**Background**
A university surface-physics group measures contact angle and surface tension from the side view of a drop or an air bubble. It now sets drops by hand, and results differ between users. It needs a stepper-driven drop and bubble rig: a syringe doses the drop, a clear liquid vessel holds the sample, and a camera films the outline. The faculty's workshop builds it.

**Goals**
- Dose in steps of 0.1 µL or finer, up to 1 mL, pushing and pulling without lost travel, with water at up to 0.5 bar.
- With a blocked needle, push with no more than 30 N.
- Move the needle by motor from within 5 mm of the vessel's floor to 3 mm clear of its rim.
- Shift the sample sideways by motor over 40 mm.
- Run both motions at 8 mm/s, in steps of 0.01 mm or finer, and hold position unpowered.
- Give the liquid at least 70 x 40 mm, 40 mm deep. Vessel and liquid weigh up to 0.4 kg.
- Adjust the camera by 20 mm in three directions, readable to 0.02 mm, with its axis reaching from the vessel's floor to 20 mm above it.

**Constraints**
- Syringe: 1 mL, Luer slip, ISO 7886-1.
- Camera: 66 x 66 x 40 mm, M6 thread beneath, C-mount lens 50 mm long, 0.3 kg together. The lens focuses 30 to 40 mm ahead of its front.
- Supply: 12 V, 24 W.
- The group's other optical parts bolt to M6 holes on a 25 mm grid.
- Space without leads: 520 x 520 mm, 500 mm high.
- Two hand holds, rated at 75 N each.
- Indoor laboratory, with drips of water and surfactant.
- Two rigs a year, at up to 5,000 euros each without camera, supply and computer.
- The workshop mills, turns, welds, bends sheet, cuts by laser, prints plastics and assembles electronics. Outside firms cast, mould, grind and coat; catalogue houses supply motion, optical and laboratory parts.

---

**What the drop asks for**

The forces are small and the distances are fine. A 1 mL syringe has a 4.7 mm bore, so its piston covers 17.3 mm². At 0.5 bar that is 0.9 N, plus about 3 N of piston drag. A dose of 0.1 µL is 0.006 mm of plunger travel.

The worst load comes from a mistake: the lift is driven into a specimen and stalls. The two 75 N hand holds also limit the rig to 15.3 kg.

**Who moves: needle, sample or camera**

The needle moves up and down, the sample moves sideways, and the camera stays where it was set. The drop under the needle then stays in the picture. Putting both motor axes under the vessel would make one stage carry the other, and would move a resting drop out of view at every change of height.

The lift stage is 291 mm long and the pump, from needle tip to motor top, is 228 mm. In line they take 519 mm, which is over the height limit before the vessel is counted. The pump therefore hangs in front of the lift.

A portal carries the lift: two milled uprights 275 mm apart and a 300 x 100 x 12.7 mm cross plate. A single post at the side would hold the syringe 137 mm out on an arm. The base is a 450 x 450 mm breadboard. Board and cross plate are bought, because they bring the M6 grid with them and save drilling over 300 threads.

**Two motor stages from one set of pieces**

Both stages use a NEMA 17 stepper, an 8 x 1 mm sliding screw and two size 7 rails. Only the base, screw and rails differ in length. One full step is 1/200 mm, or 0.005 mm, so no encoder is needed.

A belt on a 20-tooth, 2 mm pulley moves 0.2 mm a step, and it hangs the pump on motor current. At the 20 percent efficiency expected of it, the screw's lead angle is 2.4 degrees against a friction angle near 10, so it locks itself and the drivers can switch off at rest. A ball screw would waste less torque, but there is plenty: 0.14 N m at 600 rpm gives 0.14 x 2π x 0.2 / 0.001 = 176 N at 1.3 A, and 54 N at the lift's 0.4 A, against 4.4 N of carriage and pump. The cheaper sliding screw wins.

At rest and 1.3 A the motor gives about 0.18 N m, so a stall pushes with some 230 N. A matched pair of 706 angular contact bearings, good for 730 N of thrust, takes this at the motor's end. The far bearing floats. On the lift, 230 N could drive the needle into a hand, so its driver is set to 0.4 A, which leaves 71 N. The needle is 69 mm ahead of the cross plate, so that makes 4.9 N m. The feet are 75 mm apart, which puts about 65 N on one of them. The pump's own weight loads the rail blocks with only 3 N x 47 mm / 13.5 mm = 10 N. A stall at the needle is another matter: 71 N x 47 mm, shared by two blocks, tilts each with 1.7 N m, and nothing yet shows that they bear it.

Each stage travels 50 mm between its stop screws. The limit switches trip 2.5 mm earlier, which leaves 45 mm.

Bases, brackets and carriages are milled from 6061 and anodised. Two rigs a year pay for no die or mould.

**A pump that pushes and pulls**

A non-captive stepper turns a nut on a 5 x 1 mm screw, which drives a pusher on two 5 mm rods. A motor with a separate nut and coupling would add length and a second joint with play. One full step doses 0.005 x 17.3 = 0.087 µL.

The plunger's thumb disc sits in a T-slot and the barrel's flange in a slot of the frame. Rubber pads press both on to their seats with about 8 N each, more than the piston's drag, so neither joint should lose travel on reversing. The play of the motor's nut on its screw remains.

At 0.6 A the motor could push with 89 N, which would drive the needle off. The driver is set to 0.12 A, and force falls with current to 18 N. That still leaves four times the normal 4 N. With the lift screw's friction, this steeper thread is 28 percent efficient and pushes with 25 N.

Frame, cradle and pusher are printed in PETG. The slots, pockets and lead grooves come with the print, and the pump stays near 0.3 kg. Aluminium limiters carry the mounting screws' preload, because PETG creeps.

**Vessel and light**

Five 3 mm acrylic panes are laser-cut and cemented. They leave 80 x 44 mm inside, 45 mm deep. The rear pane and the floor are white, so one lamp on the pump makes a bright ground behind the outline. The vessel lies loose in a shallow nest and lifts out for washing.

**A camera beside its slides**

The camera is set once a session. Three more motor stages would serve convenience only, so cost decides for hand slides with 25 mm micrometers.

With the camera on top of the two flat slides, its axis could not come below 7 + 20 + 20 + 33 = 80 mm over the board. Vessel, needle and portal would all have to rise by at least 18 mm. Instead, the third slide stands upright on an angle bracket and a printed shelf hangs the camera beside it. The axis runs from 60.5 to 85.5 mm, and the vessel's floor is at 62 mm.

The slides run on crossed rollers. The lowest one's guides carry about 21 N; a dovetail at friction 0.2 would take 4 N of the return spring's 8 N before its gib is even tightened. The spring gives 8 to 15.5 N over the travel and keeps the spindle on its pin.

**Leads and drivers**

Each motor has its own small driver board, fused at 1.5 A, with supply and serial line passed from board to board. On each board, every circuit's plug has its own number of poles, so a plug in the wrong socket there shows at once. The pump's leads hang in free loops with 25 mm to spare at the top of the lift. A chain would be larger than the bundle it guides.

The supply's output key may be out of reach from the vessel, so a latching stop button sits in the 12 V lead and stops all three motors. Its printed box is bolted to the front of the board, some 210 mm from the needle.

**Building and servicing**

Portal and handles go on the board first, then the camera slides from the bottom up. Each drive head is built on the bench, with bearings, screw, coupling and motor, and lowered on to its base. Windows in the motor bracket leave the lock nuts and coupling screws within reach. The pump is built apart, set on two dowels and held by four screws. The syringe goes in from the front and is tied.

**Check against the brief**

- Dose: met, 0.087 µL a full step. The 63 mm between switches gives 1.09 mL. Reversal without lost travel: not shown, as nothing takes up the play in the motor's nut. A spring that lifts the pusher, stronger than the 4 N load, must be added and tested.
- Water at 0.5 bar: met, 4 N needed of 12 N at 6 mm/s, or over 8 N with that spring.
- Blocked needle: 18 N by calculation, if the screw is 20 percent efficient, or 25 N at 28 percent. It depends on that and on a trimmer set by hand, so it is to be tested on each rig.
- Needle: met at the switches with a 77 mm barrel and a 6.35 mm needle, 4.1 mm above the floor and 4.1 mm above the rim. The margin is about 1 mm, so other makes of syringe are to be tested: if the tip sits over 0.8 mm higher or 1.1 mm lower, the pump frame's mounting holes must move.
- Sample travel: met, 45 mm.
- Speed: 10 mm/s expected, to be tested, on the lift at 0.4 A.
- Step: met, 0.005 mm. Holding unpowered: met by the screw's angle.
- Vessel: met, 80 x 44 x 45 mm. Its 4 N is small against blocks rated at 0.98 kN.
- Camera: met, 25 mm each way with 0.01 mm marks, and from 1.5 mm below the floor's surface to 23.5 mm above it. Lens to needle is 23 to 48 mm, which covers the focus of 30 to 40 mm. An M6 screw holds the camera from below.
- M6 grid: met by the board and cross plate.
- Supply: 12 V met; 24 W with all three motors running is to be tested.
- Space: met, 462 x 462 mm with the micrometers, and 432 mm high with lift and plunger at the top.
- Hand holds: at 75 N the handle's 24 x 14 mm bar sees 75 x 108 / 4 / 784 = 2.6 MPa, against some 45 MPa for PA12, so strength is met. The estimated 14.5 kg is 71 N a side if shared evenly, but the camera side is heavier and might slightly pass 75 N. The other handle therefore stands 25 mm further inward, which shifts 71 - 142 x 187.5 / 400 = 4 N from the camera side to its own. Both sides are to be weighed.
- Drips: met. The platform overhangs the stage's base by 9 mm at each side, but it is shorter than the rails, so drips past its ends would reach open rails and screw. A rimmed tray of 1 mm stainless sheet therefore lies under the platform, no wider than it, because the lens can come within 1 mm. The screw ends 74.5 mm from the platform's middle and the travel adds 25 mm, which asks for 99.5 mm; the tray reaches 102 mm. On the motor's side it reaches 142 mm, since the bracket's windows end at 116 + 25 = 141 mm. It drains at its front corners and beside the platform's front, 7 mm outside the base. The same openings at the back are closed with epoxy, because the limit switches and, near the end of the travel, the motor's plug lie under them.
- Cost: not costed. Quotes and workshop hours must be summed against the 5,000 euros before release. Sliding screws, no encoders, hand slides, printed pump parts and bought breadboards serve it.

Four weak spots are known. A needle driven into a specimen at full lift force may damage the rail blocks, so the lift has to be watched near the sample. The blocks' rated moment must be checked against the 1.7 N m; if it is lower, longer blocks are needed. The same 71 N can drive it into a hand, and on a 0.8 mm needle that still pierces skin, so the stop button must be pressed before anyone reaches under the needle. With the axis at floor level, the platform hides much of the lens's lower half, so drops are better filmed on a raised specimen; whether the group can always use one is still to be asked. About 50 µL stays in the syringe at the lower switch.

**Before a hand goes under the needle**

The stop button is pressed first, but the model has no guard that enforces it. A cover whose switch cuts the 12 V must be added, or the group asked whether the rule is enough; this stays open. The lift's 0.4 A is set on a trimmer by hand, so its stall force is to be measured on each rig. That, the guard, the rail blocks, the pump's play, the cost and the lift's test at 8 mm/s hold up the release.

design.py (build123d, millimetres) builds the pieces and their assembly, and ends with product, the parts list, where each made piece names the folder of its shop programs. Its other words: bodies: what moves as one, the first standing still; joins: how the copies of a body hold; joints: a tree, each at 0 in the pose drawn; stops: copies that meet at the end of a range; couples: gears, screws, belts and cables; followers: pushed along until they touch; springs: their two ends; cables: drawn only; order: each copy with the way it comes from, and how far; show: about six seconds of the product at work; carries: the load of its use; yearly: how many are made in a year; spec: the ratings, loads, sizes and flows of such a product; drives: what moves each axis; tools: tool points with their payload. Part 1 of 4:

FILE: design.py
"""Drop and bubble rig: a syringe pump on a motor lift, a cuvette on a motor stage, and a camera on three hand slides."""

import math
from collections import defaultdict, namedtuple

from build123d import *


RIGHT, LEFT, BACK, FRONT, UP, DOWN = (1, 0, 0), (-1, 0, 0), (0, 1, 0), (0, -1, 0), (0, 0, 1), (0, 0, -1)
STANDING, HANGING = (Align.CENTER, Align.CENTER, Align.MIN), (Align.CENTER, Align.CENTER, Align.MAX)
SIDES = (-1, 1)
LEAD_IN, CORNER_R = 0.4, 1

# ---------------------------------------------------------------- Screws and their holes
PITCH = {1.6: 0.35, 2: 0.4, 2.5: 0.45, 3: 0.5, 6: 1}
CLEARANCE = {1.6: 2, 2: 2.4, 2.5: 2.9, 3: 3.4, 6: 6.6}
COUNTERBORE = {2: 4.2, 2.5: 5, 3: 6, 6: 11}
CAP_HEAD = {1.6: (3, 1.5), 2: (3.8, 1.5), 2.5: (4.5, 2), 3: (5.5, 2.5), 6: (10, 5)}  # ISO 4762: head, key
BUTTON_HEAD = {3: (5.7, 1.65, 2), 6: (10.5, 3.3, 4)}  # ISO 7380: head, height, key
WASHER_D, WIDE_WASHER_D, WASHER_BORE, WASHER_T = 12, 18, 6.4, 1.6  # ISO 7089 and ISO 7093, M6
LOCK_NUT_FLATS, LOCK_NUT_H, SQUARE_NUT = 10, 3, (3.2, 1)  # ISO 4035 M6 and DIN 562 M1.6
LIMITERS, LIMITER_HEAD_T = {3: (5, 7), 6: (8.8, 12.5)}, 1  # body and head of the knurled sleeves that take a screw's preload in printed pieces
Holes = namedtuple("Holes", "name kind at way d depth blind sink_d sink", defaults=(False, 0, 0))


def tapped(name, at, way, size, depth, blind=True):
    return Holes(name, "tapped", at, way, size, depth, blind)


def clear(name, at, way, size, depth, sink=0):
    return Holes(name, "plain", at, way, CLEARANCE[size], depth, False, COUNTERBORE[size] if sink else 0, sink)


def sleeved(name, at, way, size, depth, sink=0):
    body, head = LIMITERS[size]
    return Holes(name, "plain", at, way, body, depth, False, head + 0.6 if sink else 0, sink)


def grid(xs, ys, zs):
    return [(x, y, z) for x in xs for y in ys for z in zs]


def pair(size, middle=0):
    return (middle - size / 2, middle + size / 2)


def frame(us, vs, r=0):
    return [(us[0], vs[0], r), (us[1], vs[0], r), (us[1], vs[1], r), (us[0], vs[1], r)]


def row(count, pitch, middle=0):
    return [middle + (k - (count - 1) / 2) * pitch for k in range(count)]


# ---------------------------------------------------------------- Board and portal: M6 on the 25 mm optical grid
GRID = 25
BOARD, BOARD_T, BOARD_R, BOARD_SINK = 450, 12.7, 3, 7
FOOT_D, FOOT_H, FOOT_STUD, FOOT_AT = 25, 20, 10, 187.5
TOP = FOOT_H + BOARD_T
BOARD_GRID = row(BOARD // GRID, GRID)
BOARD_TAPS = tapped("Grid", grid(BOARD_GRID, BOARD_GRID, [0]), DOWN, 6, BOARD_T, blind=False)
BOARD_BOLTS = clear("Table bolt holes", grid(pair(BOARD - 2 * GRID), pair(BOARD - 2 * GRID), [0]), DOWN, 6, BOARD_T, BOARD_SINK)
HANDLE_AT, HANDLE_PITCH = ((-187.5, 12.5), (212.5, 12.5)), 150  # the camera's side is heavier, so the other handle stands further in
HANDLE_L, HANDLE_TOP_L, HANDLE_W, HANDLE_H, HANDLE_TOE = 168, 124, 24, 39, 8
HANDLE_GAP_L, HANDLE_GAP_H, HANDLE_WALL, HANDLE_SEAT = 108, 25, 3, 8
HANDLE_HOLES = sleeved("Limiter seats", grid([0], pair(HANDLE_PITCH), [HANDLE_SEAT]), DOWN, 6, HANDLE_SEAT)

PORTAL_Y, PORTAL_SPAN = 100, 275
CROSS_L, CROSS_H, CROSS_T, CROSS_Z = 300, 100, 12.7, 177.5
CROSS_ROWS = row(CROSS_H // GRID, GRID)
CROSS_HOLES = [
    tapped("Grid", grid(row(CROSS_L // GRID, GRID), CROSS_ROWS, [0]), DOWN, 6, CROSS_T, blind=False),
    clear("Bolt holes", grid(pair(CROSS_L - 2 * GRID), pair(CROSS_H - 2 * GRID), [0]), DOWN, 6, CROSS_T, BOARD_SINK),
]
UPRIGHT_W, UPRIGHT_H, UPRIGHT_D, UPRIGHT_TOP_D, UPRIGHT_SOLE, UPRIGHT_LEG, UPRIGHT_STAY = 19, 288, 122, 25, 12, 14, 16
UPRIGHT_LEAN = (UPRIGHT_D - UPRIGHT_TOP_D) / (UPRIGHT_H - UPRIGHT_SOLE)
UPRIGHT_OUTLINE = [(0, 0, 0), (UPRIGHT_D, 0, 0), (UPRIGHT_D, UPRIGHT_SOLE, 0), (UPRIGHT_TOP_D, UPRIGHT_H, 0), (0, UPRIGHT_H, 0)]  # y, z, radius
UPRIGHT_WINDOW = [(UPRIGHT_LEG, UPRIGHT_SOLE, 7), (UPRIGHT_D - UPRIGHT_STAY, UPRIGHT_SOLE, 7), (UPRIGHT_LEG, UPRIGHT_SOLE + (UPRIGHT_D - UPRIGHT_STAY - UPRIGHT_LEG) / UPRIGHT_LEAN, 12)]
PLATE_BOLT_Z = [CROSS_Z + z for z in CROSS_ROWS[::2]]
UPRIGHT_SOLE_HOLES = clear("Sole holes", grid([0], [1.5 * GRID, 3.5 * GRID], [0]), UP, 6, UPRIGHT_SOLE)
UPRIGHT_BOLT_HOLES = clear("Cross plate bolt holes", grid([0], [0], PLATE_BOLT_Z), BACK, 6, UPRIGHT_LEG)
UPRIGHT_ROW = tapped("Row in the front face", grid([0], [0], [z for z in row(21, GRID / 2, PLATE_BOLT_Z[0]) if z not in PLATE_BOLT_Z]), BACK, 6, 9)
UPRIGHT_TOP_HOLE = tapped("Top hole", [(0, UPRIGHT_TOP_D / 2, UPRIGHT_H)], DOWN, 6, 12)
UPRIGHT_ACCESS = Holes("Key holes in the stay", "flat", [(0, UPRIGHT_D - (z - UPRIGHT_SOLE) * UPRIGHT_LEAN + 3, z) for z in PLATE_BOLT_Z], FRONT, 11, UPRIGHT_STAY + 7)

# ---------------------------------------------------------------- Motor stages: x runs to the motor, whose flange is at x = 0; the feet stand on z = 0
AXIS_Z, STAGE_W, SCREW_LEAD = 22, 40, 1
STAGE_FOOT_L, STAGE_FOOT_W, STAGE_FOOT_T, STAGE_FOOT_OFF, STAGE_FOOT_PITCH = 100, 33, 6, 4.5, 3 * GRID
CHANNEL_W, FLOOR_Z, RAIL_Z, SHOULDER_H, WALL_Y = 20, 10, 24, 1, 15
RAIL_Y, RAIL_W, RAIL_H, RAIL_WAIST, RAIL_PITCH, RAIL_SINK, RAIL_START = 14, 7, 4.8, 5.8, 15, 2.3, -65  # size 7 miniature profile rail
BLOCK_L, BLOCK_STEEL_L, BLOCK_W, BLOCK_H, BLOCK_GAP, BLOCK_HOLES, BLOCK_THREAD = 22.5, 13.5, 17, 8, 1.5, (8, 12), 2.5
MOTOR, MOTOR_CAP, MOTOR_STACK, MOTOR_CORNER, MOTOR_PITCH, PILOT_D, PILOT_H, SHAFT_D, SHAFT_L, SHAFT_FLAT = 42.3, 10, 14, 4.5, 31, 22, 2, 5, 24, 2  # NEMA 17
MOTOR_EAR, MOTOR_EAR_GAP = 2, 24  # at its corners each cap reaches over the stack
ROTOR_D, MOTOR_BEARING = 22, (16, 4)
MOTOR_PLATE_T, MOTOR_PLATE_CORNER = 8, 3
SPIGOT_D, SPIGOT_L, SPIGOT_PLAY = 26, 2, 0.04  # centres the motor plate on the bearing seat's axis
FLANGE_X, BRACKET_X, SEAT_X, CAGE_H = -16, -59, -30, 24
WINDOW_X, WINDOW_W, SIDE_WINDOW_X, SIDE_WINDOW_H, WINDOW_R = (-43, -19), 24, (-38, -20), 14, 3.5
THRUST_BORE, THRUST_D, THRUST_W, THRUST_RINGS, THRUST_LIP = 6, 17, 6, (9.4, 9.8), 14  # 706 angular contact, a pair that is ground to preload itself when clamped
BEARING_BORE, BEARING_D, BEARING_W, BEARING_RINGS, BEARING_LIP = 5, 11, 5, (6.9, 7.3), 9  # 685 at the far end
SPACER_D, SPACER_BORE, SPACER_L = 9, 6.1, 4.5
LOCK_PITCH, LOCK_THREAD_X = 0.75, (-44, -36.3)  # the nuts' 5.19 core passes over the 5 journal
SCREW_D, SCREW_NECK, SCREW_NECK_L, SCREW_TIP_X = 8, 6.5, 3, -30
COUPLING_D, COUPLING_X, COUPLING_SCREWS, COUPLING_RELIEF = 19, (-36, -14), (-33, -21), 5.6
RETAINER_T, RETAINER_SIZE, RETAINER_R, RETAINER_PITCH = 2, (25, 19), 2, (19, 12)
END_T, END_TOP, END_SCREW_Z = 8, 30, (12, 20)
CARRIAGE_L, CARRIAGE_W, CARRIAGE_TOP, CARRIAGE_PATTERN, CARRIAGE_SINK = 44, 48, 45, (20, 18), 9
CARRIAGE_Z = RAIL_Z + BLOCK_H
HANGER_L, HANGER_W, HANGER_Z = 10, 19, 11.5
LUG_L, LUG_Y, LUG_RAMP, LUG_ANGLE = HANGER_L, 20.6, 2, 30
LUG_X = (CARRIAGE_L - LUG_L) / 2
NUT_D, NUT_L, NUT_FLANGE, NUT_FLANGE_T, NUT_PITCH = 12, 24, 17, 3, 12
SWITCH_L, SWITCH_H, SWITCH_T, SWITCH_BELOW, SWITCH_PITCH, SWITCH_PINS, SWITCH_PIN_L = 12.8, 6.5, 5.8, 1.5, 6.5, (-5.08, 0, 5.08), 3.5  # subminiature microswitch
LEVER_HINGE, LEVER_L, LEVER_W, LEVER_T, LEVER_LIFT, LEVER_SWING = (-5.4, 5.3), 10.8, 3.2, 0.3, 12.5, 10.5
LEVER_ROLLER_D, LEVER_RISE, BUTTON_X, BUTTON_D = 4.8, 3.4, -1.5, 1.6
SWITCH_Z, SWITCH_PRESSED = 16, 11.75  # above its holes the roller rests at 13.36, trips at 12.03 and may go down to 11.47
LUG_Z = SWITCH_Z + SWITCH_PRESSED
BEARING_PROUD, NUT_FLOAT, DOWEL_TIGHT = 0.1, 0.3, 0.03  # the retainer clamps the outer rings; the nut is centred on its screw, then tightened
BEARING_X = BRACKET_X - BEARING_PROUD
LOCK_NUT_X = BEARING_X + 2 * THRUST_W + SPACER_L
HANGER_X = (-CARRIAGE_L / 2, HANGER_L - CARRIAGE_L / 2)
Stage = namedtuple("Stage", "name end rail carriage travel feet amps")  # the base's far end, the rails' length, the carriage's place and travel, the middle between the feet, the driver's setting
LIFT_MOTOR_H, SAMPLE_MOTOR_X, SAMPLE_Y = 339, 132.5, 25
LIFT = Stage("Lift", -249, 180, -130, (-5, 45), CROSS_Z - LIFT_MOTOR_H, 0.4)
SAMPLE = Stage("Sample", -204, 135, -135, (-25, 25), -SAMPLE_MOTOR_X, 1.3)
CLEAT_X, CLEAT_L, CLEAT_D, CLEAT_H, CLEAT_PITCH, CLEAT_Z, CLEAT_WAY, CLEAT_TURN = -229, 33, 17, 18, 24, 16, 2.6, 5

STAGE_FOOT_BOLTS = clear("Grid bolt holes", grid([0], pair(STAGE_FOOT_PITCH), [STAGE_FOOT_T]), DOWN, 6, STAGE_FOOT_T)
STAGE_FOOT_SCREWS = clear("Stage screw holes", grid([0], pair(2 * WALL_Y), [0]), UP, 3, STAGE_FOOT_T, 3.3)
BRACKET_SCREWS = clear("Hold-down holes", grid([BRACKET_X + 4.5], pair(2 * WALL_Y), [AXIS_Z + CAGE_H / 2]), DOWN, 3, CAGE_H, 3)
BRACKET_DOWELS = Holes("Dowel holes", "reamed", grid([BRACKET_X + 12], pair(2 * WALL_Y), [FLOOR_Z]), UP, 3, 5, True)
BRACKET_EARTH = tapped("Side screw hole", [(BRACKET_X + 10.5, -STAGE_W / 2, AXIS_Z + 5)], BACK, 3, 7)
MOTOR_SCREWS = clear("Motor screw holes", grid([-MOTOR_PLATE_T], pair(MOTOR_PITCH), pair(MOTOR_PITCH, AXIS_Z)), LEFT, 3, -FLANGE_X - MOTOR_PLATE_T)
RETAINER_SCREWS = tapped("Retainer holes", grid([BRACKET_X], pair(RETAINER_PITCH[0]), pair(RETAINER_PITCH[1], AXIS_Z)), RIGHT, 2.5, 6)
BEARING_SEAT = Holes("Seat of two 706 bearings", "bored", [(BRACKET_X, 0, AXIS_Z)], RIGHT, THRUST_D, 2 * THRUST_W - BEARING_PROUD, True)
BEARING_LIP_HOLE = Holes("Hole for the spacer", "flat", BEARING_SEAT.at, RIGHT, THRUST_LIP, WINDOW_X[0] - BRACKET_X + 1)
COUPLING_WAY = Holes("Way for the coupling", "flat", [(-MOTOR_PLATE_T, 0, AXIS_Z)], LEFT, COUPLING_D + 2, -WINDOW_X[1] - MOTOR_PLATE_T + WINDOW_R)
SPIGOT_SEAT = Holes("Seat of the motor plate", "bored", COUPLING_WAY.at, LEFT, SPIGOT_D, SPIGOT_L + 0.5, True)
PILOT_SEAT = Holes("Seat of the NEMA 17 pilot", "bored", [(0, 0, 0)], DOWN, PILOT_D + 0.05, MOTOR_PLATE_T + SPIGOT_L)
MOTOR_PLATE_SCREWS = clear("Motor screw holes", grid(pair(MOTOR_PITCH), pair(MOTOR_PITCH), [0]), DOWN, 3, MOTOR_PLATE_T)
END_SEAT = Holes("Seat of the floating 685 bearing", "bored", [(0, 0, AXIS_Z)], LEFT, BEARING_D, BEARING_W + 1, True)
END_SCREWS = clear("Screw holes", grid([0], pair(2 * WALL_Y), END_SCREW_Z), LEFT, 3, END_T)
END_HOLES = [Holes("Push-out hole", "plain", END_SEAT.at, LEFT, BEARING_LIP, END_T), END_SEAT, END_SCREWS]
CARRIAGE_TAPS = tapped("Load holes", grid(pair(CARRIAGE_PATTERN[0]), pair(CARRIAGE_PATTERN[1]), [CARRIAGE_TOP]), DOWN, 3, 7)
LOAD_DOWEL_AT, LOAD_DOWEL_IN, LOAD_DOWEL_OUT = 16, 6, 8  # two pins across the carriage's corners keep the pump plumb
CARRIAGE_DOWELS = Holes("Load dowel holes", "reamed", [(s * LOAD_DOWEL_AT, s * LOAD_DOWEL_AT, CARRIAGE_TOP) for s in SIDES], DOWN, 3 - DOWEL_TIGHT, LOAD_DOWEL_IN, True)
CARRIAGE_SCREWS = clear("Block screw holes", grid(pair(BLOCK_HOLES[0]), [y for s in SIDES for y in pair(BLOCK_HOLES[1], s * RAIL_Y)], [CARRIAGE_TOP]), DOWN, 2, CARRIAGE_TOP - CARRIAGE_Z, CARRIAGE_SINK)
NUT_SEAT = Holes("Seat of the nut", "bored", [(HANGER_X[0], 0, AXIS_Z)], RIGHT, NUT_D + NUT_FLOAT, HANGER_L)
NUT_SCREWS = tapped("Nut flange holes", [(HANGER_X[0], s * NUT_PITCH / 2, AXIS_Z + s * NUT_PITCH / 2) for s in SIDES], RIGHT, 2.5, HANGER_L, blind=False)
CLEAT_TAPS = tapped("Cleat holes", grid(pair(CLEAT_PITCH, CLEAT_X), [-STAGE_W / 2], [CLEAT_Z]), BACK, 3, (STAGE_W - CHANNEL_W) / 2, blind=False)


def rail_holes(stage):
    return row(stage.rail // RAIL_PITCH, RAIL_PITCH, RAIL_START - stage.rail / 2)


def switch_places(stage):
    """At the hard stop the roller is under the middle of its lug; it has tripped 2.5 mm earlier."""
    return [stage.carriage + end + s * LUG_X - LEVER_HINGE[0] - LEVER_L for s, end in zip(SIDES, stage.travel)]


def base_holes(stage):
    seat = FLOOR_Z - STAGE_FOOT_T
    stops = [stage.carriage + end + face + s * CAP_HEAD[3][0] / 2 for s, end, face in zip(SIDES, stage.travel, HANGER_X)]
    holes = {
        "rails": tapped("Rail holes", grid(rail_holes(stage), pair(2 * RAIL_Y), [RAIL_Z]), DOWN, 2, 4.5),
        "stops": tapped("Stop screw holes", grid(stops, [0], [FLOOR_Z]), DOWN, 3, seat, blind=False),
        "bracket": tapped("Bracket holes", [(x, y, FLOOR_Z) for x, y, _ in BRACKET_SCREWS.at], DOWN, 3, seat, blind=False),
        "dowels": Holes("Dowel holes", "reamed", BRACKET_DOWELS.at, DOWN, BRACKET_DOWELS.d - DOWEL_TIGHT, seat),
        "feet": tapped("Foot holes", grid(pair(STAGE_FOOT_PITCH, stage.feet), pair(2 * WALL_Y), [STAGE_FOOT_T]), UP, 3, 6.5),
        "switches": tapped("Switch holes", grid([x for at in switch_places(stage) for x in pair(SWITCH_PITCH, at)], [STAGE_W / 2], [SWITCH_Z]), FRONT, 1.6, 5),
        "end": tapped("End block holes", grid([stage.end], pair(2 * WALL_Y), END_SCREW_Z), RIGHT, 3, 9),
    }
    return holes | ({"cleat": CLEAT_TAPS} if stage is LIFT else {})


# ---------------------------------------------------------------- Pump: the syringe's axis is z, and z = 0 is the frame's foot
PUMP_W, PUMP_BLOCK_W, PUMP_NECK_W, PUMP_FRONT, PUMP_FACE, PUMP_BACK = 44, 42, 22, -8, 6, 20
PUMP_BLOCK_H, PUMP_PLATE_H, SHELF_Z, PUMP_H, PUMP_MOUNT_Z, PUMP_SINK = 31, 98, 116, 124, 66, 4.3
CRADLE_W, CRADLE_H, CRADLE_T, CRADLE_CHEEK, PRINT_PLAY = 52, 48, 4.3, 8, 0.3
ROD_D, ROD_PITCH, ROD_L, BUMPER_BORE, BUMPER_CORD = 5, 31, 105, 4.8, 1.9  # the bumpers are P5 O-rings
PUMP_MOTOR, PUMP_MOTOR_FRONT, PUMP_MOTOR_STACK, PUMP_MOTOR_REAR, PUMP_MOTOR_CORNER, PUMP_MOTOR_NOTCH = 39, 8, 11, 11, 2.5, 4  # NEMA 16
PUMP_MOTOR_L = PUMP_MOTOR_FRONT + PUMP_MOTOR_STACK + PUMP_MOTOR_REAR
PUMP_SCREW_D, PUMP_SCREW_L, PUMP_SCREW_Z, PUMP_LEAD = 5, 103, 8, 1
PUSHER_W, PUSHER_H, PUSHER_Z, PUSHER_PLAY, PUSHER_LOCK_Z = 41, 16, 83, 0.4, 11.5
PUSHER_RAMP, PUSHER_RAMP_X = (2, 3.5), -10  # ramps on its back work the two switches
COLLAR_D, COLLAR_L, COLLAR_PLAY, LOCK_NOTCH = 10, 6, 0.2, (3.2, 1)  # DIN 705 collar, which takes the lock screw's thread and its thrust
BARREL_D, BARREL_BORE, BARREL_L, FLANGE_Z, BARREL_FLANGE = 6.6, 4.7, 77, 25, (16, 9, 1.5)  # 1 mL syringe, ISO 7886-1
THUMB_D, THUMB_T, THUMB_Z, STEM_W, PISTON_L, DOSE_LEFT = 8, 1.3, 3, 4.2, 8, 51
THUMB_SLOT, FLANGE_SLOT, SLOT_PLAY = 11, (20.5, 5.8), 0.7  # they take thumb discs to 10.5 x 1.8, and flanges to 20 x 11 x 2
PAD_D, PAD_H, PAD_SQUEEZE, PAD_PITCH = 6.4, 1.9, 0.4, 13.4  # each rubber pad presses with about 8 N, against the piston's drag of 3 N
LUER_D, LUER_L, LUER_TAPER, HUB_D, HUB_L, CANNULA_D, CANNULA_L = 4, 8, 0.06, 6, 14, 0.8, 6.35  # Luer 6 %, needle 21 G x 1/4 inch
PLUNGER_TRAVEL = (PUMP_BLOCK_H + BUMPER_CORD - PUSHER_Z, SHELF_Z - PUSHER_Z - PUSHER_H)  # the pusher meets the bumpers 0.9 before the piston would bottom
PISTON_Z, NEEDLE_Z = FLANGE_Z - BARREL_L + 1 + DOSE_LEFT, FLANGE_Z - BARREL_L - 2 - HUB_L - CANNULA_L
RECESS_W, RECESS_Z, TIE_Z, TIE_W, TIE_T, TIE_TAIL = 12, 3, 6, 2.5, 1, 58
LAMP_AT, LAMP_D, EAR_T, EAR_R = (25.5, -3.5, 15), 5, 3, 4.5
PUMP_SWITCHES = {"empty": (-13.5, 32), "home": (-PUMP_NECK_W / 2, 106.5)}  # x of the seat, z of the middle; each trips 2 mm before its stop
PUMP_SWITCH_Y = PUMP_FACE - PUSHER_PLAY + SWITCH_PRESSED
SWITCH_POCKET_Y, SWITCH_POCKET_Z, ROLLER_WINDOW_Z = 9, (25, 40.5), 33
SWITCH_SET, NUT_SLOT_WALL, NUT_SLOT_DEPTH = 0.6, 2, 5  # each is slid in two T-slots until it trips, and then tightened
GRIP_GROOVE, GRIP_GROOVE_Z = (1.2, 2.8), (23, 114.5)  # the switches' leads are pressed into grooves in the back, which relieve them
LAMP_WAY = Holes("Way that relieves the lamp's leads", "plain", [(PUMP_BLOCK_W / 2, 15, 19)], LEFT, 3.2, PUMP_BLOCK_W)
PUMP_SCREWS = sleeved("Limiter seats", grid(pair(CARRIAGE_PATTERN[1]), [PUMP_FACE], pair(CARRIAGE_PATTERN[0], PUMP_MOUNT_Z)), BACK, 3, PUMP_BACK - PUMP_FACE, PUMP_SINK)
PUMP_DOWELS = Holes("Dowel holes", "reamed", [(-y, PUMP_BACK, PUMP_MOUNT_Z + x) for x, y, _ in CARRIAGE_DOWELS.at], FRONT, 3, LOAD_DOWEL_OUT - CRADLE_T + 1.3, True)
SHELF_INSERTS = Holes("Insert holes", "plain", grid(pair(MOTOR_PITCH), pair(MOTOR_PITCH), [PUMP_H]), DOWN, 4, 5.5)

# ---------------------------------------------------------------- Cuvette
CUVETTE_L, CUVETTE_W, CUVETTE_H, PANE_T = 86, 50, 48, 3
PLATFORM_T, PLATFORM_RIM, PLATFORM_RIM_H, PLATFORM_PLAY, PLATFORM_R = 13, 4, 1.5, 0.3, 3
TRAY_X, TRAY_T, TRAY_H, TRAY_BEND = (-102, 142), 1, 4, 2  # from the platform's middle: it covers the open screw and the motor bracket's windows over the whole travel; epoxy closes its openings at the back, over the switches and the motor's plug
NEST = (CUVETTE_L + 2 * PLATFORM_PLAY, CUVETTE_W + 2 * PLATFORM_PLAY, 2.5)
PLATFORM_RELIEFS = Holes("Corner reliefs", "flat", grid(pair(NEST[0] - 1), pair(NEST[1] - 1), [PLATFORM_T + PLATFORM_RIM_H]), DOWN, 5, PLATFORM_RIM_H, True)
PLATFORM_SCREWS = clear("Screw holes", grid(pair(CARRIAGE_PATTERN[0]), pair(CARRIAGE_PATTERN[1]), [PLATFORM_T]), DOWN, 3, PLATFORM_T, 3.5)
TRAY_SCREWS = clear("Screw holes", [(x, y, TRAY_T) for x, y, _ in PLATFORM_SCREWS.at], DOWN, 3, TRAY_T)

# ---------------------------------------------------------------- Hand slides: x runs to the micrometer; the base stands on z = 0
TABLE_L, TABLE_W, SLIDE_H, SKIRT_Z, ROOF_Z, HAND_TRAVEL = 101.6, 76.2, 20, 1, 12, 25
END_PLATE_T, END_PLATE_SCREW_Y, END_PLATE_SCREW_Z = 4, 35, (5.5, 15.5)
HOLLOW_L, HOLLOW_Y, SKIRT_LEAD_IN, SPINDLE_WAY = TABLE_L - 2 * END_PLATE_T, (-33, 32.5), 0.6, 8  # one skirt backs its guide, the other holds the preload screws
SLIDE_BASE_L, SLIDE_BASE_W, SLIDE_BASE_H, RIDGE_W, LEDGE_Z = HOLLOW_L - HAND_TRAVEL, 64, 11.5, 39, 6  # each guide lies whole on its ledge until the table is on
WAY_W, WAY_H, WAY_Y, WAY_GAP, WAY_HOLE_OFF, WAY_SINK, ROLLER_D, ROLLERS, ROLLER_PITCH = 6, 5.8, 26, 1, 3.8, 2.2, 2.5, 9, 5
FIXED_WAY_L, MOVING_WAY_L, WAY_STOP = 60, 90, (4.5, 1.5, 2.5)  # end screws keep the cage on the short rail, which the long one always covers; head, height, place
WAY_Z = (LEDGE_Z + ROOF_Z) / 2
SPRING_D, SPRING_WIRE, SPRING_FREE, SPRING_COILS, SPRING_Z, SPRING_ROOM = 8, 0.8, 108, 36, 6, (8.5, 58)  # 0.31 N/mm: it presses with 8 to 15.5 N, at 640 MPa
SPRING_PIN_D, SPRING_PIN_L = 5, 40  # guides the spring between its bore and the end plate
ANVIL_D, ANVIL_L, ANVIL_IN = 4, 6, 4
CLAMP_L, CLAMP_W, CLAMP_SLIT, SPINDLE_Z = 12, 28, 1, 8.5
STEM_D, SLEEVE_D, SLEEVE_L, SPINDLE_D, SPINDLE_PITCH, SLEEVE_SHOWN = 9.5, 13, 28, 6.5, 0.5, 13.5  # micrometer head with a 9.5 stem
THIMBLE_D, THIMBLE_L, GRIP_D, GRIP_L, THIMBLE_CAP = 16.5, 45, 18, 22, (6, 3)
SPINDLE_OUT = TABLE_L / 2 + CLAMP_L + SLEEVE_SHOWN - (SLIDE_BASE_L / 2 + ANVIL_L - ANVIL_IN)
FOCUS_SET, SIDE_SET, HEIGHT_SET = 2, 1.5, 2  # how far each table stands from mid travel
STACK_AT, STACK_PLATE = (112.5, -112.5), (114, 75, 7)
BASE_BOLTS = clear("Bolt holes", grid(pair(2 * GRID), pair(GRID), [SLIDE_BASE_H]), DOWN, 6, SLIDE_BASE_H, 6.2)
BASE_WAY_TAPS = tapped("Guide holes", grid(row(3, GRID), pair(2 * (WAY_Y - WAY_HOLE_OFF)), [LEDGE_Z]), DOWN, 2, LEDGE_Z, blind=False)
BASE_SPRING = Holes("Spring bore", "flat", [(-SLIDE_BASE_L / 2, 0, SPRING_Z)], RIGHT, *SPRING_ROOM, True)
BASE_ANVIL = Holes("Anvil seat", "flat and reamed", [(SLIDE_BASE_L / 2, 0, SPINDLE_Z)], LEFT, ANVIL_D - DOWEL_TIGHT, ANVIL_IN, True)
SLIDE_BASE_HOLES = [BASE_BOLTS, BASE_WAY_TAPS, BASE_SPRING, BASE_ANVIL]
TABLE_TAPS = tapped("Grid", grid(row(4, GRID), row(3, GRID), [SLIDE_H]), DOWN, 6, SLIDE_H - ROOF_Z, blind=False)
TABLE_KEY_HOLES = clear("Key holes over the base bolts", [(x, y, SLIDE_H) for x, y, _ in BASE_BOLTS.at], DOWN, 6, SLIDE_H - ROOF_Z)
TABLE_WAY_SCREWS = clear("Guide screw holes", grid(row(3, GRID), pair(2 * (WAY_Y + WAY_HOLE_OFF)), [SLIDE_H]), DOWN, 3, SLIDE_H - ROOF_Z, 3.3)
TABLE_PRELOAD = tapped("Preload screw holes", grid(row(5, 13), [-TABLE_W / 2], [WAY_Z]), BACK, 3, TABLE_W / 2 + HOLLOW_Y[0], blind=False)
CLAMP_SCREWS = clear("Mounting holes", grid([CLAMP_L], pair(7), [16.2]), LEFT, 2.5, CLAMP_L, 5)
TABLE_CLAMP_TAPS = tapped("Clamp holes", [(HOLLOW_L / 2, y, z) for _, y, z in CLAMP_SCREWS.at], LEFT, 2.5, 6)
SPRING_PLATE_SCREWS, SPINDLE_PLATE_SCREWS = (clear("Screw holes", grid([s * TABLE_L / 2], pair(2 * END_PLATE_SCREW_Y), END_PLATE_SCREW_Z), (-s, 0, 0), 2, END_PLATE_T, 2.1) for s in SIDES)
TABLE_PLATE_TAPS = [tapped("End plate holes", grid([s * HOLLOW_L / 2], pair(2 * END_PLATE_SCREW_Y), END_PLATE_SCREW_Z), (-s, 0, 0), 2, 5) for s in SIDES]
TABLE_HOLES = [TABLE_TAPS, TABLE_KEY_HOLES, TABLE_WAY_SCREWS, TABLE_PRELOAD, TABLE_CLAMP_TAPS, *TABLE_PLATE_TAPS]
END_PLATE = frame(pair(TABLE_W), (SKIRT_Z, SLIDE_H))
SPRING_PLATE_HOLES = [SPRING_PLATE_SCREWS, Holes("Seat of the spring pin", "reamed", [(-TABLE_L / 2, 0, SPRING_Z)], RIGHT, SPRING_PIN_D - DOWEL_TIGHT, END_PLATE_T)]
SPINDLE_PLATE_HOLES = [SPINDLE_PLATE_SCREWS, Holes("Way for the spindle", "plain", [(TABLE_L / 2, 0, SPINDLE_Z)], LEFT, SPINDLE_WAY, END_PLATE_T),
                       clear("Clamp screw holes", [(TABLE_L / 2, y, z) for _, y, z in CLAMP_SCREWS.at], LEFT, 2.5, END_PLATE_T)]
PINCH_AT = (CLAMP_L / 2, -10)
CLAMP_PINCH = clear("Pinch screw hole", [(*PINCH_AT, SLIDE_H)], DOWN, 3, SLIDE_H - SPINDLE_Z, 3)._replace(blind=True)
CLAMP_TAP = tapped("Pinch screw thread", [(*PINCH_AT, SKIRT_Z)], UP, 3, SPINDLE_Z - SKIRT_Z, blind=False)
CLAMP_HOLES = [Holes("Seat of the 9.5 stem", "reamed", [(CLAMP_L, 0, SPINDLE_Z)], LEFT, STEM_D, CLAMP_L), CLAMP_SCREWS, CLAMP_PINCH, CLAMP_TAP]
STACK_BOLTS = clear("Grid bolt holes", grid(pair(4 * GRID), pair(2 * GRID), [STACK_PLATE[2]]), DOWN, 6, STACK_PLATE[2])
STACK_HOLES = [STACK_BOLTS, tapped("Slide holes", [(y, x, STACK_PLATE[2]) for x, y, _ in BASE_BOLTS.at], DOWN, 6, STACK_PLATE[2], blind=False)]

# ---------------------------------------------------------------- Angle bracket: its heel is the origin
ANGLE_L, ANGLE_W, ANGLE_H, ANGLE_SOLE, ANGLE_LEG, ANGLE_SLIDE_Z = 65, 72, 76, 7, 8.5, 45
STRUT_W, STRUT_RUN, STRUT_T, STRUT_R = 35, 54, 9, 4.5
STRUT_INNER = STRUT_RUN - STRUT_T * math.sqrt(2)
STRUT_WINDOW = [(ANGLE_LEG, ANGLE_SOLE, STRUT_R), (ANGLE_LEG + STRUT_INNER, ANGLE_SOLE, STRUT_R), (ANGLE_LEG, ANGLE_SOLE + STRUT_INNER, STRUT_R)]  # x, z, radius
ANGLE_CORNER = frame((ANGLE_LEG, ANGLE_L + 10), (ANGLE_SOLE, ANGLE_H + 10), STRUT_R)
STRUT_SLOPE = [(ANGLE_LEG + STRUT_RUN, ANGLE_SOLE, STRUT_R), *ANGLE_CORNER[1:], (ANGLE_LEG, ANGLE_SOLE + STRUT_RUN, STRUT_R)]
ANGLE_BOLTS = clear("Bolt holes", grid([TABLE_L / 2 - GRID / 2], pair(2 * GRID), [0]), UP, 6, ANGLE_SOLE)
ANGLE_TAPS = tapped("Slide holes", [(0, y, ANGLE_SLIDE_Z + x) for x, y, _ in BASE_BOLTS.at], RIGHT, 6, ANGLE_LEG, blind=False)
ANGLE_SPARES = [Holes("Spare holes in the sole", "plain", grid([TABLE_L / 2], pair(2 * GRID), [0]), UP, 4.5, ANGLE_SOLE),
                Holes("Spare hole through the strut's head", "plain", [(0, 0, ANGLE_SLIDE_Z + GRID / 2)], RIGHT, 4.5, 2 * ANGLE_LEG)]

# ---------------------------------------------------------------- Camera and shelf: the shelf's origin is the middle of the table that carries it
SHELF_L, SHELF_Y, SHELF_T, SHELF_WALL, SHELF_TOP, SHELF_LIP, SHELF_SLOT, SHELF_WEB = 81, (-27, 49), 12, 9.5, 16, (5, 2), (-21, 31), 5
SHELF_FLOOR = -52  # the lens axis runs from 60.5 to 85.5 above the board; the cuvette's floor is at 62
CAMERA, CAMERA_D, CAMERA_R, CAMERA_EDGE, CAMERA_CROWN, CAMERA_Y, CAMERA_GAP, CAMERA_THREAD = 66, 40, 7, 3, 2.5, 25, 0.7, 8
CAMERA_X = -SHELF_WALL - CAMERA_GAP - CAMERA / 2
C_MOUNT, C_MOUNT_PITCH, C_MOUNT_L, LENS_D, LENS_L = 25.4, 0.794, 4, 28, 50  # at the end of the focus travel the lens stays 1 short of the platform
USB_Z, USB_SHELL, USB_NIP, USB_GRIP, USB_TAIL = 22, (8, 7, 8), 0.05, (12, 11, 28), 16
SHELF_BOLTS = sleeved("Limiter seats", grid([-SHELF_WALL], pair(GRID, GRID / 2), pair(GRID, -GRID)), RIGHT, 6, SHELF_WALL, SHELF_WALL - SHELF_WEB)

# ---------------------------------------------------------------- Drivers and loose things
DRIVER, DRIVER_R, DRIVER_PITCH, DRIVER_FOOT_T, BOSS_D, BOSS_Z, PCB_T, PCB_HOLE, POST_L, COVER_T = 48, 2, 40, 5, 8, 8, 1.6, 3.2, 20, 2
EAR_D, HANGING_EAR, LYING_EAR, DRIVER_TILT = 22, (0, 38), (33, 15), 19
PUMP_DRIVER_X, LIFT_DRIVER_X, SAMPLE_DRIVER_AT = -112.5, -62.5, (187.5, 112.5)
POSTS = grid(pair(DRIVER_PITCH), pair(DRIVER_PITCH), [BOSS_Z])
BUS = ("+12V", None, "RX", "TX", None, "GND")
SOCKETS = {  # edge, place along it, poles. JST PH; each circuit has its own number of poles, and the empty ones keep a narrower plug from bridging the supply
    "bus a": (LEFT, -8.5, BUS),
    "bus b": (BACK, 5, BUS),
    "motor": (RIGHT, 10.2, ("1B", "1A", "2A", "2B")),
    "limits": (RIGHT, -1.9, ("GND", "LOW", None, "GND", "HIGH")),
    "lamp": (RIGHT, -12, ("LAMP", "LAMP_K")),
}
SOCKET_PITCH, SOCKET_Z, SOCKET_MOUTH, PLUG_H, PLUG_IN, PLUG_OUT = 2, BOSS_Z + PCB_T + 2.85, DRIVER / 2 - 0.5, 4, 3, 1.5
SUPPLY_Y, SUPPLY_PITCH, SUPPLY_Z, SUPPLY_LEAD_D = 8, 3.81, BOSS_Z + PCB_T + 3.6, 1.8  # pluggable screw terminal, MC 1,5, at the left edge
SUPPLY_BODY, SUPPLY_ENTRY = (8.4, 11, 9.5), (2.6, 3)  # wide, high, long; bore, depth
ANCHOR_X, ANCHOR_L, ANCHOR_W, ANCHOR_TUNNEL, ANCHOR_TOP, TIE_HEAD = -48, 8, 6, (7, 9), SUPPLY_Z - SUPPLY_LEAD_D / 2, (4.6, 4)  # a tie holds the supply's leads on an arm of the foot
FERRITE_D, FERRITE_L, HOST_LEAD_D = 15, 28, 3.6
TARGET_D, TARGET_T, TARGET_EDGE, TARGET_RINGS, TARGET_LINE, TARGET_CROSS, TARGET_AT, TARGET_TURN = 62, 5, 1, (6.5, 13, 19), (1, 0.3), 42, (-113, -156), -12
DUST_CAP_D, DUST_CAP_TOP_D, DUST_CAP_RIM, DUST_CAP_NECK, DUST_CAP_H, DUST_CAP_EDGE, DUST_CAP_AT = 30, 29, 2.5, 2.5, 8, 0.8, (184, -179)
DUST_CAP_RELIEF, DUST_CAP_LEAD_IN = (24.2, 1.5), 0.5  # it stands on its C-mount thread, 1 inch x 32
STOP_AT, STOP_BOX, STOP_H, STOP_WALL, STOP_LUGS, STOP_LUG_T = (-25, -187.5), 44, 42, 3, (92, 22), 5
STOP_THREAD, STOP_DEEP, STOP_HEAD, STOP_NUT, STOP_PIN, STOP_PIN_L = 22, 24, (40, 24), (28, 4), 4, 5  # latching stop button in the 12 V lead
STOP_SCREWS = sleeved("Limiter seats", grid(pair(3 * GRID), [0], [STOP_LUG_T]), DOWN, 6, STOP_LUG_T)


# ================================================================ Features
def drill(*groups):
    """Cuts groups of holes into the part being built. A blind thread's core runs on for two pitches."""
    for holes in groups:
        with Locations(*[Plane(at, z_dir=holes.way) for at in holes.at]):
            Cylinder(holes.d / 2, holes.depth, align=STANDING, mode=Mode.SUBTRACT)
            if holes.kind == "tapped" and holes.blind:
                Cylinder((holes.d - PITCH[holes.d]) / 2, holes.depth + 2 * PITCH[holes.d], align=STANDING, mode=Mode.SUBTRACT)
            if holes.sink:
                Cylinder(holes.sink_d / 2, holes.sink, align=STANDING, mode=Mode.SUBTRACT)
            if holes.kind == "bored":
                Cone(holes.d / 2 + LEAD_IN, holes.d / 2, LEAD_IN, align=STANDING, mode=Mode.SUBTRACT)


def block(xs, ys, zs, mode=Mode.ADD):
    """A rectangular boss or step between the given limits."""
    with Locations((min(xs), min(ys), min(zs))):
        Box(*(abs(b - a) for a, b in (xs, ys, zs)), align=Align.MIN, mode=mode)


def outline(plane, corners):
    """A sketch through corners (u, v) or (u, v, radius)."""
    with BuildSketch(plane) as sketch:
        Polygon(*[c[:2] for c in corners], align=None)
        for u, v, r in (c for c in corners if len(c) > 2 and c[2]):
            fillet(sketch.vertices().sort_by_distance((u, v, 0))[0], r)
    return sketch.sketch


def octagon(size, corner):
    a, b = size / 2, size / 2 - corner
    return [(a, -b, 0), (a, b, 0), (b, a, 0), (-b, a, 0), (-a, b, 0), (-a, -b, 0), (-b, -a, 0), (b, -a, 0)]


def turned(profile):
    """Revolves a profile (radius, z) about z."""
    revolve(outline(Plane.XZ, profile), Axis.Z)


def key_socket(across_flats, top, depth):
    with BuildSketch(Plane.XY.offset(top)) as socket:
        RegularPolygon(across_flats / 2, 6, major_radius=False)
    extrude(socket.sketch, -depth, mode=Mode.SUBTRACT)


# ================================================================ Board and portal
def make_breadboard():
    with BuildPart() as board:
        with BuildSketch():
            RectangleRounded(BOARD, BOARD, BOARD_R)
            with GridLocations(GRID, GRID, len(BOARD_GRID), len(BOARD_GRID)):
                Circle(BOARD_TAPS.d / 2, mode=Mode.SUBTRACT)
        extrude(amount=-BOARD_T)
        drill(BOARD_BOLTS)
    return board.part


def make_cross_plate():
    with BuildPart() as plate:
        with BuildSketch():
            RectangleRounded(CROSS_L, CROSS_H, BOARD_R)
        extrude(amount=-CROSS_T)
        drill(*CROSS_HOLES)
    return plate.part


def make_upright():
    with BuildPart() as upright:
        extrude(outline(Plane.YZ, UPRIGHT_OUTLINE), UPRIGHT_W / 2, both=True)
        extrude(outline(Plane.YZ, UPRIGHT_WINDOW), UPRIGHT_W / 2, both=True, mode=Mode.SUBTRACT)
        drill(UPRIGHT_SOLE_HOLES, UPRIGHT_BOLT_HOLES, UPRIGHT_ROW, UPRIGHT_TOP_HOLE, UPRIGHT_ACCESS)
    return upright.part


def make_handle():
    toe, top, gap = HANDLE_L / 2, HANDLE_TOP_L / 2, HANDLE_GAP_L / 2
    with BuildPart() as handle:
        side = [(-toe, 0), (-gap - 4, 0), (-gap, HANDLE_GAP_H, 10), (gap, HANDLE_GAP_H, 10), (gap + 4, 0), (toe, 0), (toe, HANDLE_TOE, 4), (top, HANDLE_H, 6), (-top, HANDLE_H, 6), (-toe, HANDLE_TOE, 4)]
        extrude(outline(Plane.YZ, side), HANDLE_W / 2, both=True)
        fillet([e for e in handle.edges() if abs(e.center().X) > HANDLE_W / 2 - 0.1 and e.center().Z > 0.1], 2)
        for s in SIDES:  # wells for the screws, open to the sloping ends
            well = frame(pair(HANDLE_W - 2 * HANDLE_WALL), sorted((s * (top + HANDLE_WALL), s * (toe + 5))), 3)
            extrude(outline(Plane.XY.offset(HANDLE_SEAT), well), HANDLE_H, mode=Mode.SUBTRACT)
        drill(HANDLE_HOLES)
    return handle.part


def make_foot():
    with BuildPart() as foot:
        turned([(0, -FOOT_H), (FOOT_D / 2 - 2, -FOOT_H, 1.5), (FOOT_D / 2, 0), (FOOT_D / 2 - 1, 0), (FOOT_D / 2 - 1, -2), (0, -2)])
    return foot.part


def make_foot_stud():
    with BuildPart() as stud:
        turned([(0, -2), (FOOT_D / 2 - 1, -2), (FOOT_D / 2 - 1, 0), (3, 0), (3, FOOT_STUD - 0.6), (2.4, FOOT_STUD), (0, FOOT_STUD)])
    return stud.part


# ================================================================ Motor stages
def make_stage_foot():
    with BuildPart() as foot:
        with BuildSketch():
            with Locations((STAGE_FOOT_OFF, 0)):
                RectangleRounded(STAGE_FOOT_W, STAGE_FOOT_L, CORNER_R)
        extrude(amount=STAGE_FOOT_T)
        drill(STAGE_FOOT_BOLTS, STAGE_FOOT_SCREWS)
    return foot.part


def stage_base(stage):
    length, top = (stage.end, SEAT_X), RAIL_Z + SHOULDER_H
    with BuildPart() as base:
        block(length, pair(STAGE_W), (STAGE_FOOT_T, top))
        block(length, pair(2 * RAIL_Y + RAIL_W), (RAIL_Z, top), Mode.SUBTRACT)  # rail seats, between two shoulders
        block(length, pair(CHANNEL_W), (FLOOR_Z, top), Mode.SUBTRACT)
        block((RAIL_START, SEAT_X), pair(STAGE_W), (FLOOR_Z, top), Mode.SUBTRACT)  # seat of the motor bracket
        drill(*base_holes(stage).values())
    return base.part


def make_lift_base():
    return stage_base(LIFT)


def make_sample_base():
    return stage_base(SAMPLE)


def make_motor_bracket():
    with BuildPart() as bracket:
        block((BRACKET_X, FLANGE_X), pair(STAGE_W), pair(CAGE_H, AXIS_Z))
        block((FLANGE_X, -MOTOR_PLATE_T), pair(STAGE_W), pair(STAGE_W, AXIS_Z))
        extrude(outline(Plane.XY.offset(AXIS_Z), frame(WINDOW_X, pair(WINDOW_W), WINDOW_R)), CAGE_H / 2, both=True, mode=Mode.SUBTRACT)
        extrude(outline(Plane.XZ, frame(SIDE_WINDOW_X, pair(SIDE_WINDOW_H, AXIS_Z), WINDOW_R)), STAGE_W / 2, both=True, mode=Mode.SUBTRACT)
        drill(BEARING_LIP_HOLE, BEARING_SEAT, COUPLING_WAY, SPIGOT_SEAT, RETAINER_SCREWS, MOTOR_SCREWS, BRACKET_SCREWS, BRACKET_DOWELS, BRACKET_EARTH)
    return bracket.part


def make_motor_plate():
    with BuildPart() as plate:
        extrude(outline(Plane.XY, octagon(MOTOR, MOTOR_PLATE_CORNER)), -MOTOR_PLATE_T)
        with Locations((0, 0, -MOTOR_PLATE_T)):
            Cylinder((SPIGOT_D - SPIGOT_PLAY) / 2, SPIGOT_L, align=HANGING)
        drill(PILOT_SEAT, MOTOR_PLATE_SCREWS)
    return plate.part


def make_end_block():
    with BuildPart() as end:
        extrude(outline(Plane.YZ, frame(pair(STAGE_W), (STAGE_FOOT_T, END_TOP), CORNER_R)), -END_T)
        drill(*END_HOLES)
    return end.part


def make_retainer():
    with BuildPart() as retainer:
        with BuildSketch():
            RectangleRounded(*RETAINER_SIZE, RETAINER_R)
            Circle(THRUST_LIP / 2, mode=Mode.SUBTRACT)
            with GridLocations(*RETAINER_PITCH, 2, 2):
                Circle(CLEARANCE[2.5] / 2, mode=Mode.SUBTRACT)
        extrude(amount=RETAINER_T)
    return retainer.part


def make_spacer():
    with BuildPart() as spacer:
        turned(frame((SPACER_BORE / 2, SPACER_D / 2), (0, SPACER_L)))
    return spacer.part


def make_carriage():
    run = LUG_RAMP / math.tan(math.radians(LUG_ANGLE))
    with BuildPart() as carriage:
        block(pair(CARRIAGE_L), pair(CARRIAGE_W), (CARRIAGE_Z, CARRIAGE_TOP))
        block(HANGER_X, pair(HANGER_W), (HANGER_Z, CARRIAGE_Z))
        for a, b in (pair(LUG_L, s * LUG_X) for s in SIDES):  # a lug at each end works that end's limit switch
            lug = [(a, CARRIAGE_Z), (a, LUG_Z + LUG_RAMP), (a + run, LUG_Z), (b - run, LUG_Z), (b, LUG_Z + LUG_RAMP), (b, CARRIAGE_Z)]
            extrude(outline(Plane.XZ.offset(-LUG_Y), lug), CARRIAGE_W / 2 - LUG_Y, dir=BACK)
        drill(CARRIAGE_TAPS, CARRIAGE_DOWELS, CARRIAGE_SCREWS, NUT_SEAT, NUT_SCREWS)
    return carriage.part


def make_cleat():
    with BuildPart() as cleat:
        extrude(outline(Plane.XY, frame(pair(CLEAT_L), (STAGE_FOOT_T - CLEAT_Z, STAGE_FOOT_T - CLEAT_Z + CLEAT_H), 1.5)), CLEAT_D)
        with BuildSketch():  # the switch leads take a turn in this groove, which relieves them of strain
            with Locations((0, -CLEAT_H / 2)):
                SlotCenterToCenter(CLEAT_H, 2 * CLEAT_TURN + CLEAT_WAY, rotation=90)
                SlotCenterToCenter(CLEAT_H, 2 * CLEAT_TURN - CLEAT_WAY, rotation=90, mode=Mode.SUBTRACT)
        extrude(amount=CLEAT_WAY, mode=Mode.SUBTRACT)
        drill(clear("Screw holes", grid(pair(CLEAT_PITCH), [0], [CLEAT_D]), DOWN, 3, CLEAT_D, CLEAT_D - 10))
    return cleat.part


def rail_section(play):
    w, n, h = RAIL_W / 2 + play, RAIL_WAIST / 2 + play, RAIL_H
    half = [(w, 0), (w, h * 0.45), (n, h * 0.58), (n, h * 0.68), (w, h * 0.8), (w, h + play)]
    return outline(Plane.YZ, half + [(-y, z) for y, z in reversed(half)])


def rail(stage):
    with BuildPart() as bar:
        extrude(rail_section(0), stage.rail / 2, both=True)
        drill(clear("Screw holes", grid(row(len(rail_holes(stage)), RAIL_PITCH), [0], [RAIL_H]), DOWN, 2, RAIL_H, RAIL_SINK))
    return bar.part


def make_rail_block():
    with BuildPart() as runner:
        block(pair(BLOCK_STEEL_L), pair(BLOCK_W), (BLOCK_GAP, BLOCK_H))
        block(pair(BLOCK_L), pair(BLOCK_W - 0.5), (BLOCK_GAP, BLOCK_H - 0.3))
        extrude(rail_section(0.1), BLOCK_L / 2, both=True, mode=Mode.SUBTRACT)
        drill(Holes("Threads", "plain", BLOCK_TAPS, DOWN, 2, BLOCK_THREAD))
    return runner.part


BLOCK_TAPS = grid(pair(BLOCK_HOLES[0]), pair(BLOCK_HOLES[1]), [BLOCK_H])


def lead_screw(stage):
    """Along z, which is the stage's x: a journal at the far end; at the motor's end its shoulder steps down to the thrust bearings and lock nuts, and again to the coupling."""
    j, n, r, t, c, far = BEARING_BORE / 2, SCREW_NECK / 2, SCREW_D / 2, THRUST_BORE / 2, SHAFT_D / 2, stage.end - 0.5
    with BuildPart() as screw:
        turned([(0, far - BEARING_W), (j - 0.3, far - BEARING_W), (j, far - BEARING_W + 0.3), (j, far), (n, far), (n, far + SCREW_NECK_L - 1), (r, far + SCREW_NECK_L), (r, BEARING_X),
                (t, BEARING_X), (t, LOCK_THREAD_X[1] - 0.3), (c, LOCK_THREAD_X[1]), (c, SCREW_TIP_X - 0.3), (c - 0.3, SCREW_TIP_X), (0, SCREW_TIP_X)])
        block(pair(SHAFT_D), (SHAFT_FLAT, c), (COUPLING_X[0], SCREW_TIP_X), Mode.SUBTRACT)
    return screw.part


def make_lead_nut():
    with BuildPart() as nut:
        extrude(outline(Plane.XY, frame(pair(NUT_FLANGE), pair(NUT_FLANGE), 2)), -NUT_FLANGE_T)
        r = NUT_D / 2
        turned([(0, 0), (r, 0), (r, HANGER_L), (r - 1.4, HANGER_L), (r - 1.4, NUT_L - 5), (r - 0.7, NUT_L - 5), (r - 0.7, NUT_L), (0, NUT_L)])
        with Locations(*[(0, 0, z) for z in row(4, 2.2, (HANGER_L + NUT_L - 5) / 2)]):  # the spring between the two halves
            Cylinder(r - 0.7, 1)
        Hole(SCREW_D / 2 + 0.03)
        with Locations(*[(s * NUT_PITCH / 2, s * NUT_PITCH / 2) for s in SIDES]):
            Hole(CLEARANCE[2.5] / 2)
    return nut.part


def make_coupling():
    middle = sum(COUPLING_SCREWS) / 2
    with BuildPart() as coupling:
        turned(frame((SHAFT_D / 2, COUPLING_D / 2), COUPLING_X))
        chamfer(coupling.edges().filter_by(GeomType.CIRCLE), LEAD_IN)
        drill(Holes("Relief between the two shafts' ends", "plain", [(0, 0, SCREW_TIP_X)], UP, COUPLING_RELIEF, -SHAFT_L - SCREW_TIP_X))
        for k, z in enumerate(row(4, 1.6, middle)):  # the slits that let it flex
            with Locations(Location((0, 0, z), (0, 0, 90 + 180 * k))):
                block(pair(COUPLING_D), (-4, COUPLING_D / 2), pair(0.6), Mode.SUBTRACT)
        drill(Holes("Set screw threads", "plain", grid([0], [COUPLING_D / 2], COUPLING_SCREWS), FRONT, 3, COUPLING_D / 2))
    return coupling.part


def bearing_ring(bore, outside, width):
    with BuildPart() as ring:
        turned(frame((bore / 2, outside / 2), (0, width)))
    return ring.part


# ---------------------------------------------------------------- Steppers: the flange is z = 0 and the body lies below; the socket is at +x
def cap_ears(size, corner, z):
    """The four corners at which a cap reaches over the stack."""
    with BuildSketch(Plane.XY.offset(z)) as ears:
        Polygon(*[c[:2] for c in octagon(size, corner)], align=None)
        Circle(size / 2 - 2, mode=Mode.SUBTRACT)
        for turn in (0, 90):
            Rectangle(size, MOTOR_EAR_GAP, rotation=turn, mode=Mode.SUBTRACT)
    return ears.sketch

def stepper_cap(size, corner, outer, inner, bore):
    """An end cap from its outer face to the stack, with a bearing seat and room for the coil ends."""
    way = math.copysign(1, inner - outer)
    extrude(outline(Plane.XY.offset(outer), octagon(size, corner)), inner - outer)
    extrude(cap_ears(size, corner, inner), MOTOR_EAR, dir=(0, 0, way))
    if outer == 0:
        Cylinder(PILOT_D / 2, PILOT_H, align=STANDING)
    drill(Holes("Coil room", "plain", [(0, 0, inner)], (0, 0, -way), size - 5, 3),
          Holes("Bearing seat", "plain", [(0, 0, inner)], (0, 0, -way), MOTOR_BEARING[0], 3 + MOTOR_BEARING[1]),
          Holes("Shaft way", "plain", [(0, 0, inner)], (0, 0, -way), bore, abs(inner - outer) + PILOT_H))


def stepper_stator(size, corner, top, length, bolts=0):
    with BuildPart() as stator:
        with BuildSketch(Plane.XY.offset(top)):
            Polygon(*[c[:2] for c in octagon(size - 0.4, corner)], align=None)
            Circle(size / 2 - 3, mode=Mode.SUBTRACT)
            with PolarLocations((size / 2 - 2 + ROTOR_D / 2) / 2, 8):  # eight poles with their shoes
                Rectangle(size / 2 - 2 - ROTOR_D / 2, 3.5)
            with PolarLocations(ROTOR_D / 2 + 0.3, 8):
                Rectangle(1.8, 7)
            Circle(ROTOR_D / 2 + 0.15, mode=Mode.SUBTRACT)
            if bolts:
                with GridLocations(MOTOR_PITCH, MOTOR_PITCH, 2, 2):
                    Circle(bolts / 2, mode=Mode.SUBTRACT)
        extrude(amount=-length)
        for z, way in ((top, DOWN), (top - length, UP)):
            extrude(cap_ears(size, corner, z), MOTOR_EAR, dir=way, mode=Mode.SUBTRACT)
    return stator.part


def stepper_coils(size, top, length):
    inner, outer = ROTOR_D / 2 + 1.5, size / 2 - 4
    with BuildPart() as coils:
        with Locations((0, 0, top - length / 2)):
            with PolarLocations((inner + outer) / 2, 8):
                Box(outer - inner, 7.5, length + 4)
                Box(outer - inner, 3.5, length, mode=Mode.SUBTRACT)
        with BuildSketch(Plane.XY.offset(top - length - 2)):  # the ring that links the coils
            Circle(outer - 0.5)
            Circle(inner + 1, mode=Mode.SUBTRACT)
        extrude(amount=0.8)
    return coils.part


def rotor_stacks(top, length):
    """Two toothed pole stacks with the magnet between them."""
    with Locations((0, 0, top - length / 2)):
        Cylinder(ROTOR_D / 2 - 1, length)
    for k, z in enumerate((top, top - length / 2 - 0.3)):
        teeth = [(r * math.cos(a), r * math.sin(a)) for t in range(100) for r in [ROTOR_D / 2 - 0.6 * (t % 2)] for a in [(t + k) * math.tau / 100]]
        extrude(outline(Plane.XY.offset(z), teeth), length / 2 - 0.3, dir=DOWN)


def make_motor_front():
    with BuildPart() as cap:
        stepper_cap(MOTOR, MOTOR_CORNER, 0, -MOTOR_CAP, SHAFT_D + 2)
        drill(Holes("Threads", "plain", MOTOR_TAPS, DOWN, 3, 5))
    return cap.part


MOTOR_TAPS = grid(pair(MOTOR_PITCH), pair(MOTOR_PITCH), [0])


def make_motor_rear():
    end = -2 * MOTOR_CAP - MOTOR_STACK
    with BuildPart() as cap:
        stepper_cap(MOTOR, MOTOR_CORNER, end, end + MOTOR_CAP, SHAFT_D + 3)
        drill(Holes("Tie screw heads", "plain", [(x, y, end) for x, y, _ in MOTOR_TAPS], UP, 5.6, 1))
    return cap.part


def make_motor_rotor():
    with BuildPart() as rotor:
        turned([(0, -2 * MOTOR_CAP - MOTOR_STACK + 2), (SHAFT_D / 2, -2 * MOTOR_CAP - MOTOR_STACK + 2), (SHAFT_D / 2, SHAFT_L - LEAD_IN), (SHAFT_D / 2 - LEAD_IN, SHAFT_L), (0, SHAFT_L)])
        with Locations((0, 0, -MOTOR_CAP - MOTOR_STACK / 2)):
            Cylinder(4, MOTOR_STACK + 5.9)
        rotor_stacks(-MOTOR_CAP, MOTOR_STACK)
        block(pair(SHAFT_D), (SHAFT_FLAT, SHAFT_D), (SHAFT_L - 15, SHAFT_L), Mode.SUBTRACT)
    return rotor.part


def motor_bearing(bore):
    with BuildPart() as ring:
        turned(frame((bore / 2 + 0.03, MOTOR_BEARING[0] / 2), (0, MOTOR_BEARING[1])))
    return ring.part


def make_motor_socket():
    """JST PH socket with its plug, on the rear cap's side."""
    with BuildPart() as socket:
        block((0, 4), pair(14), pair(6))
        block((4, 7), pair(10), pair(4.5))
    return socket.part
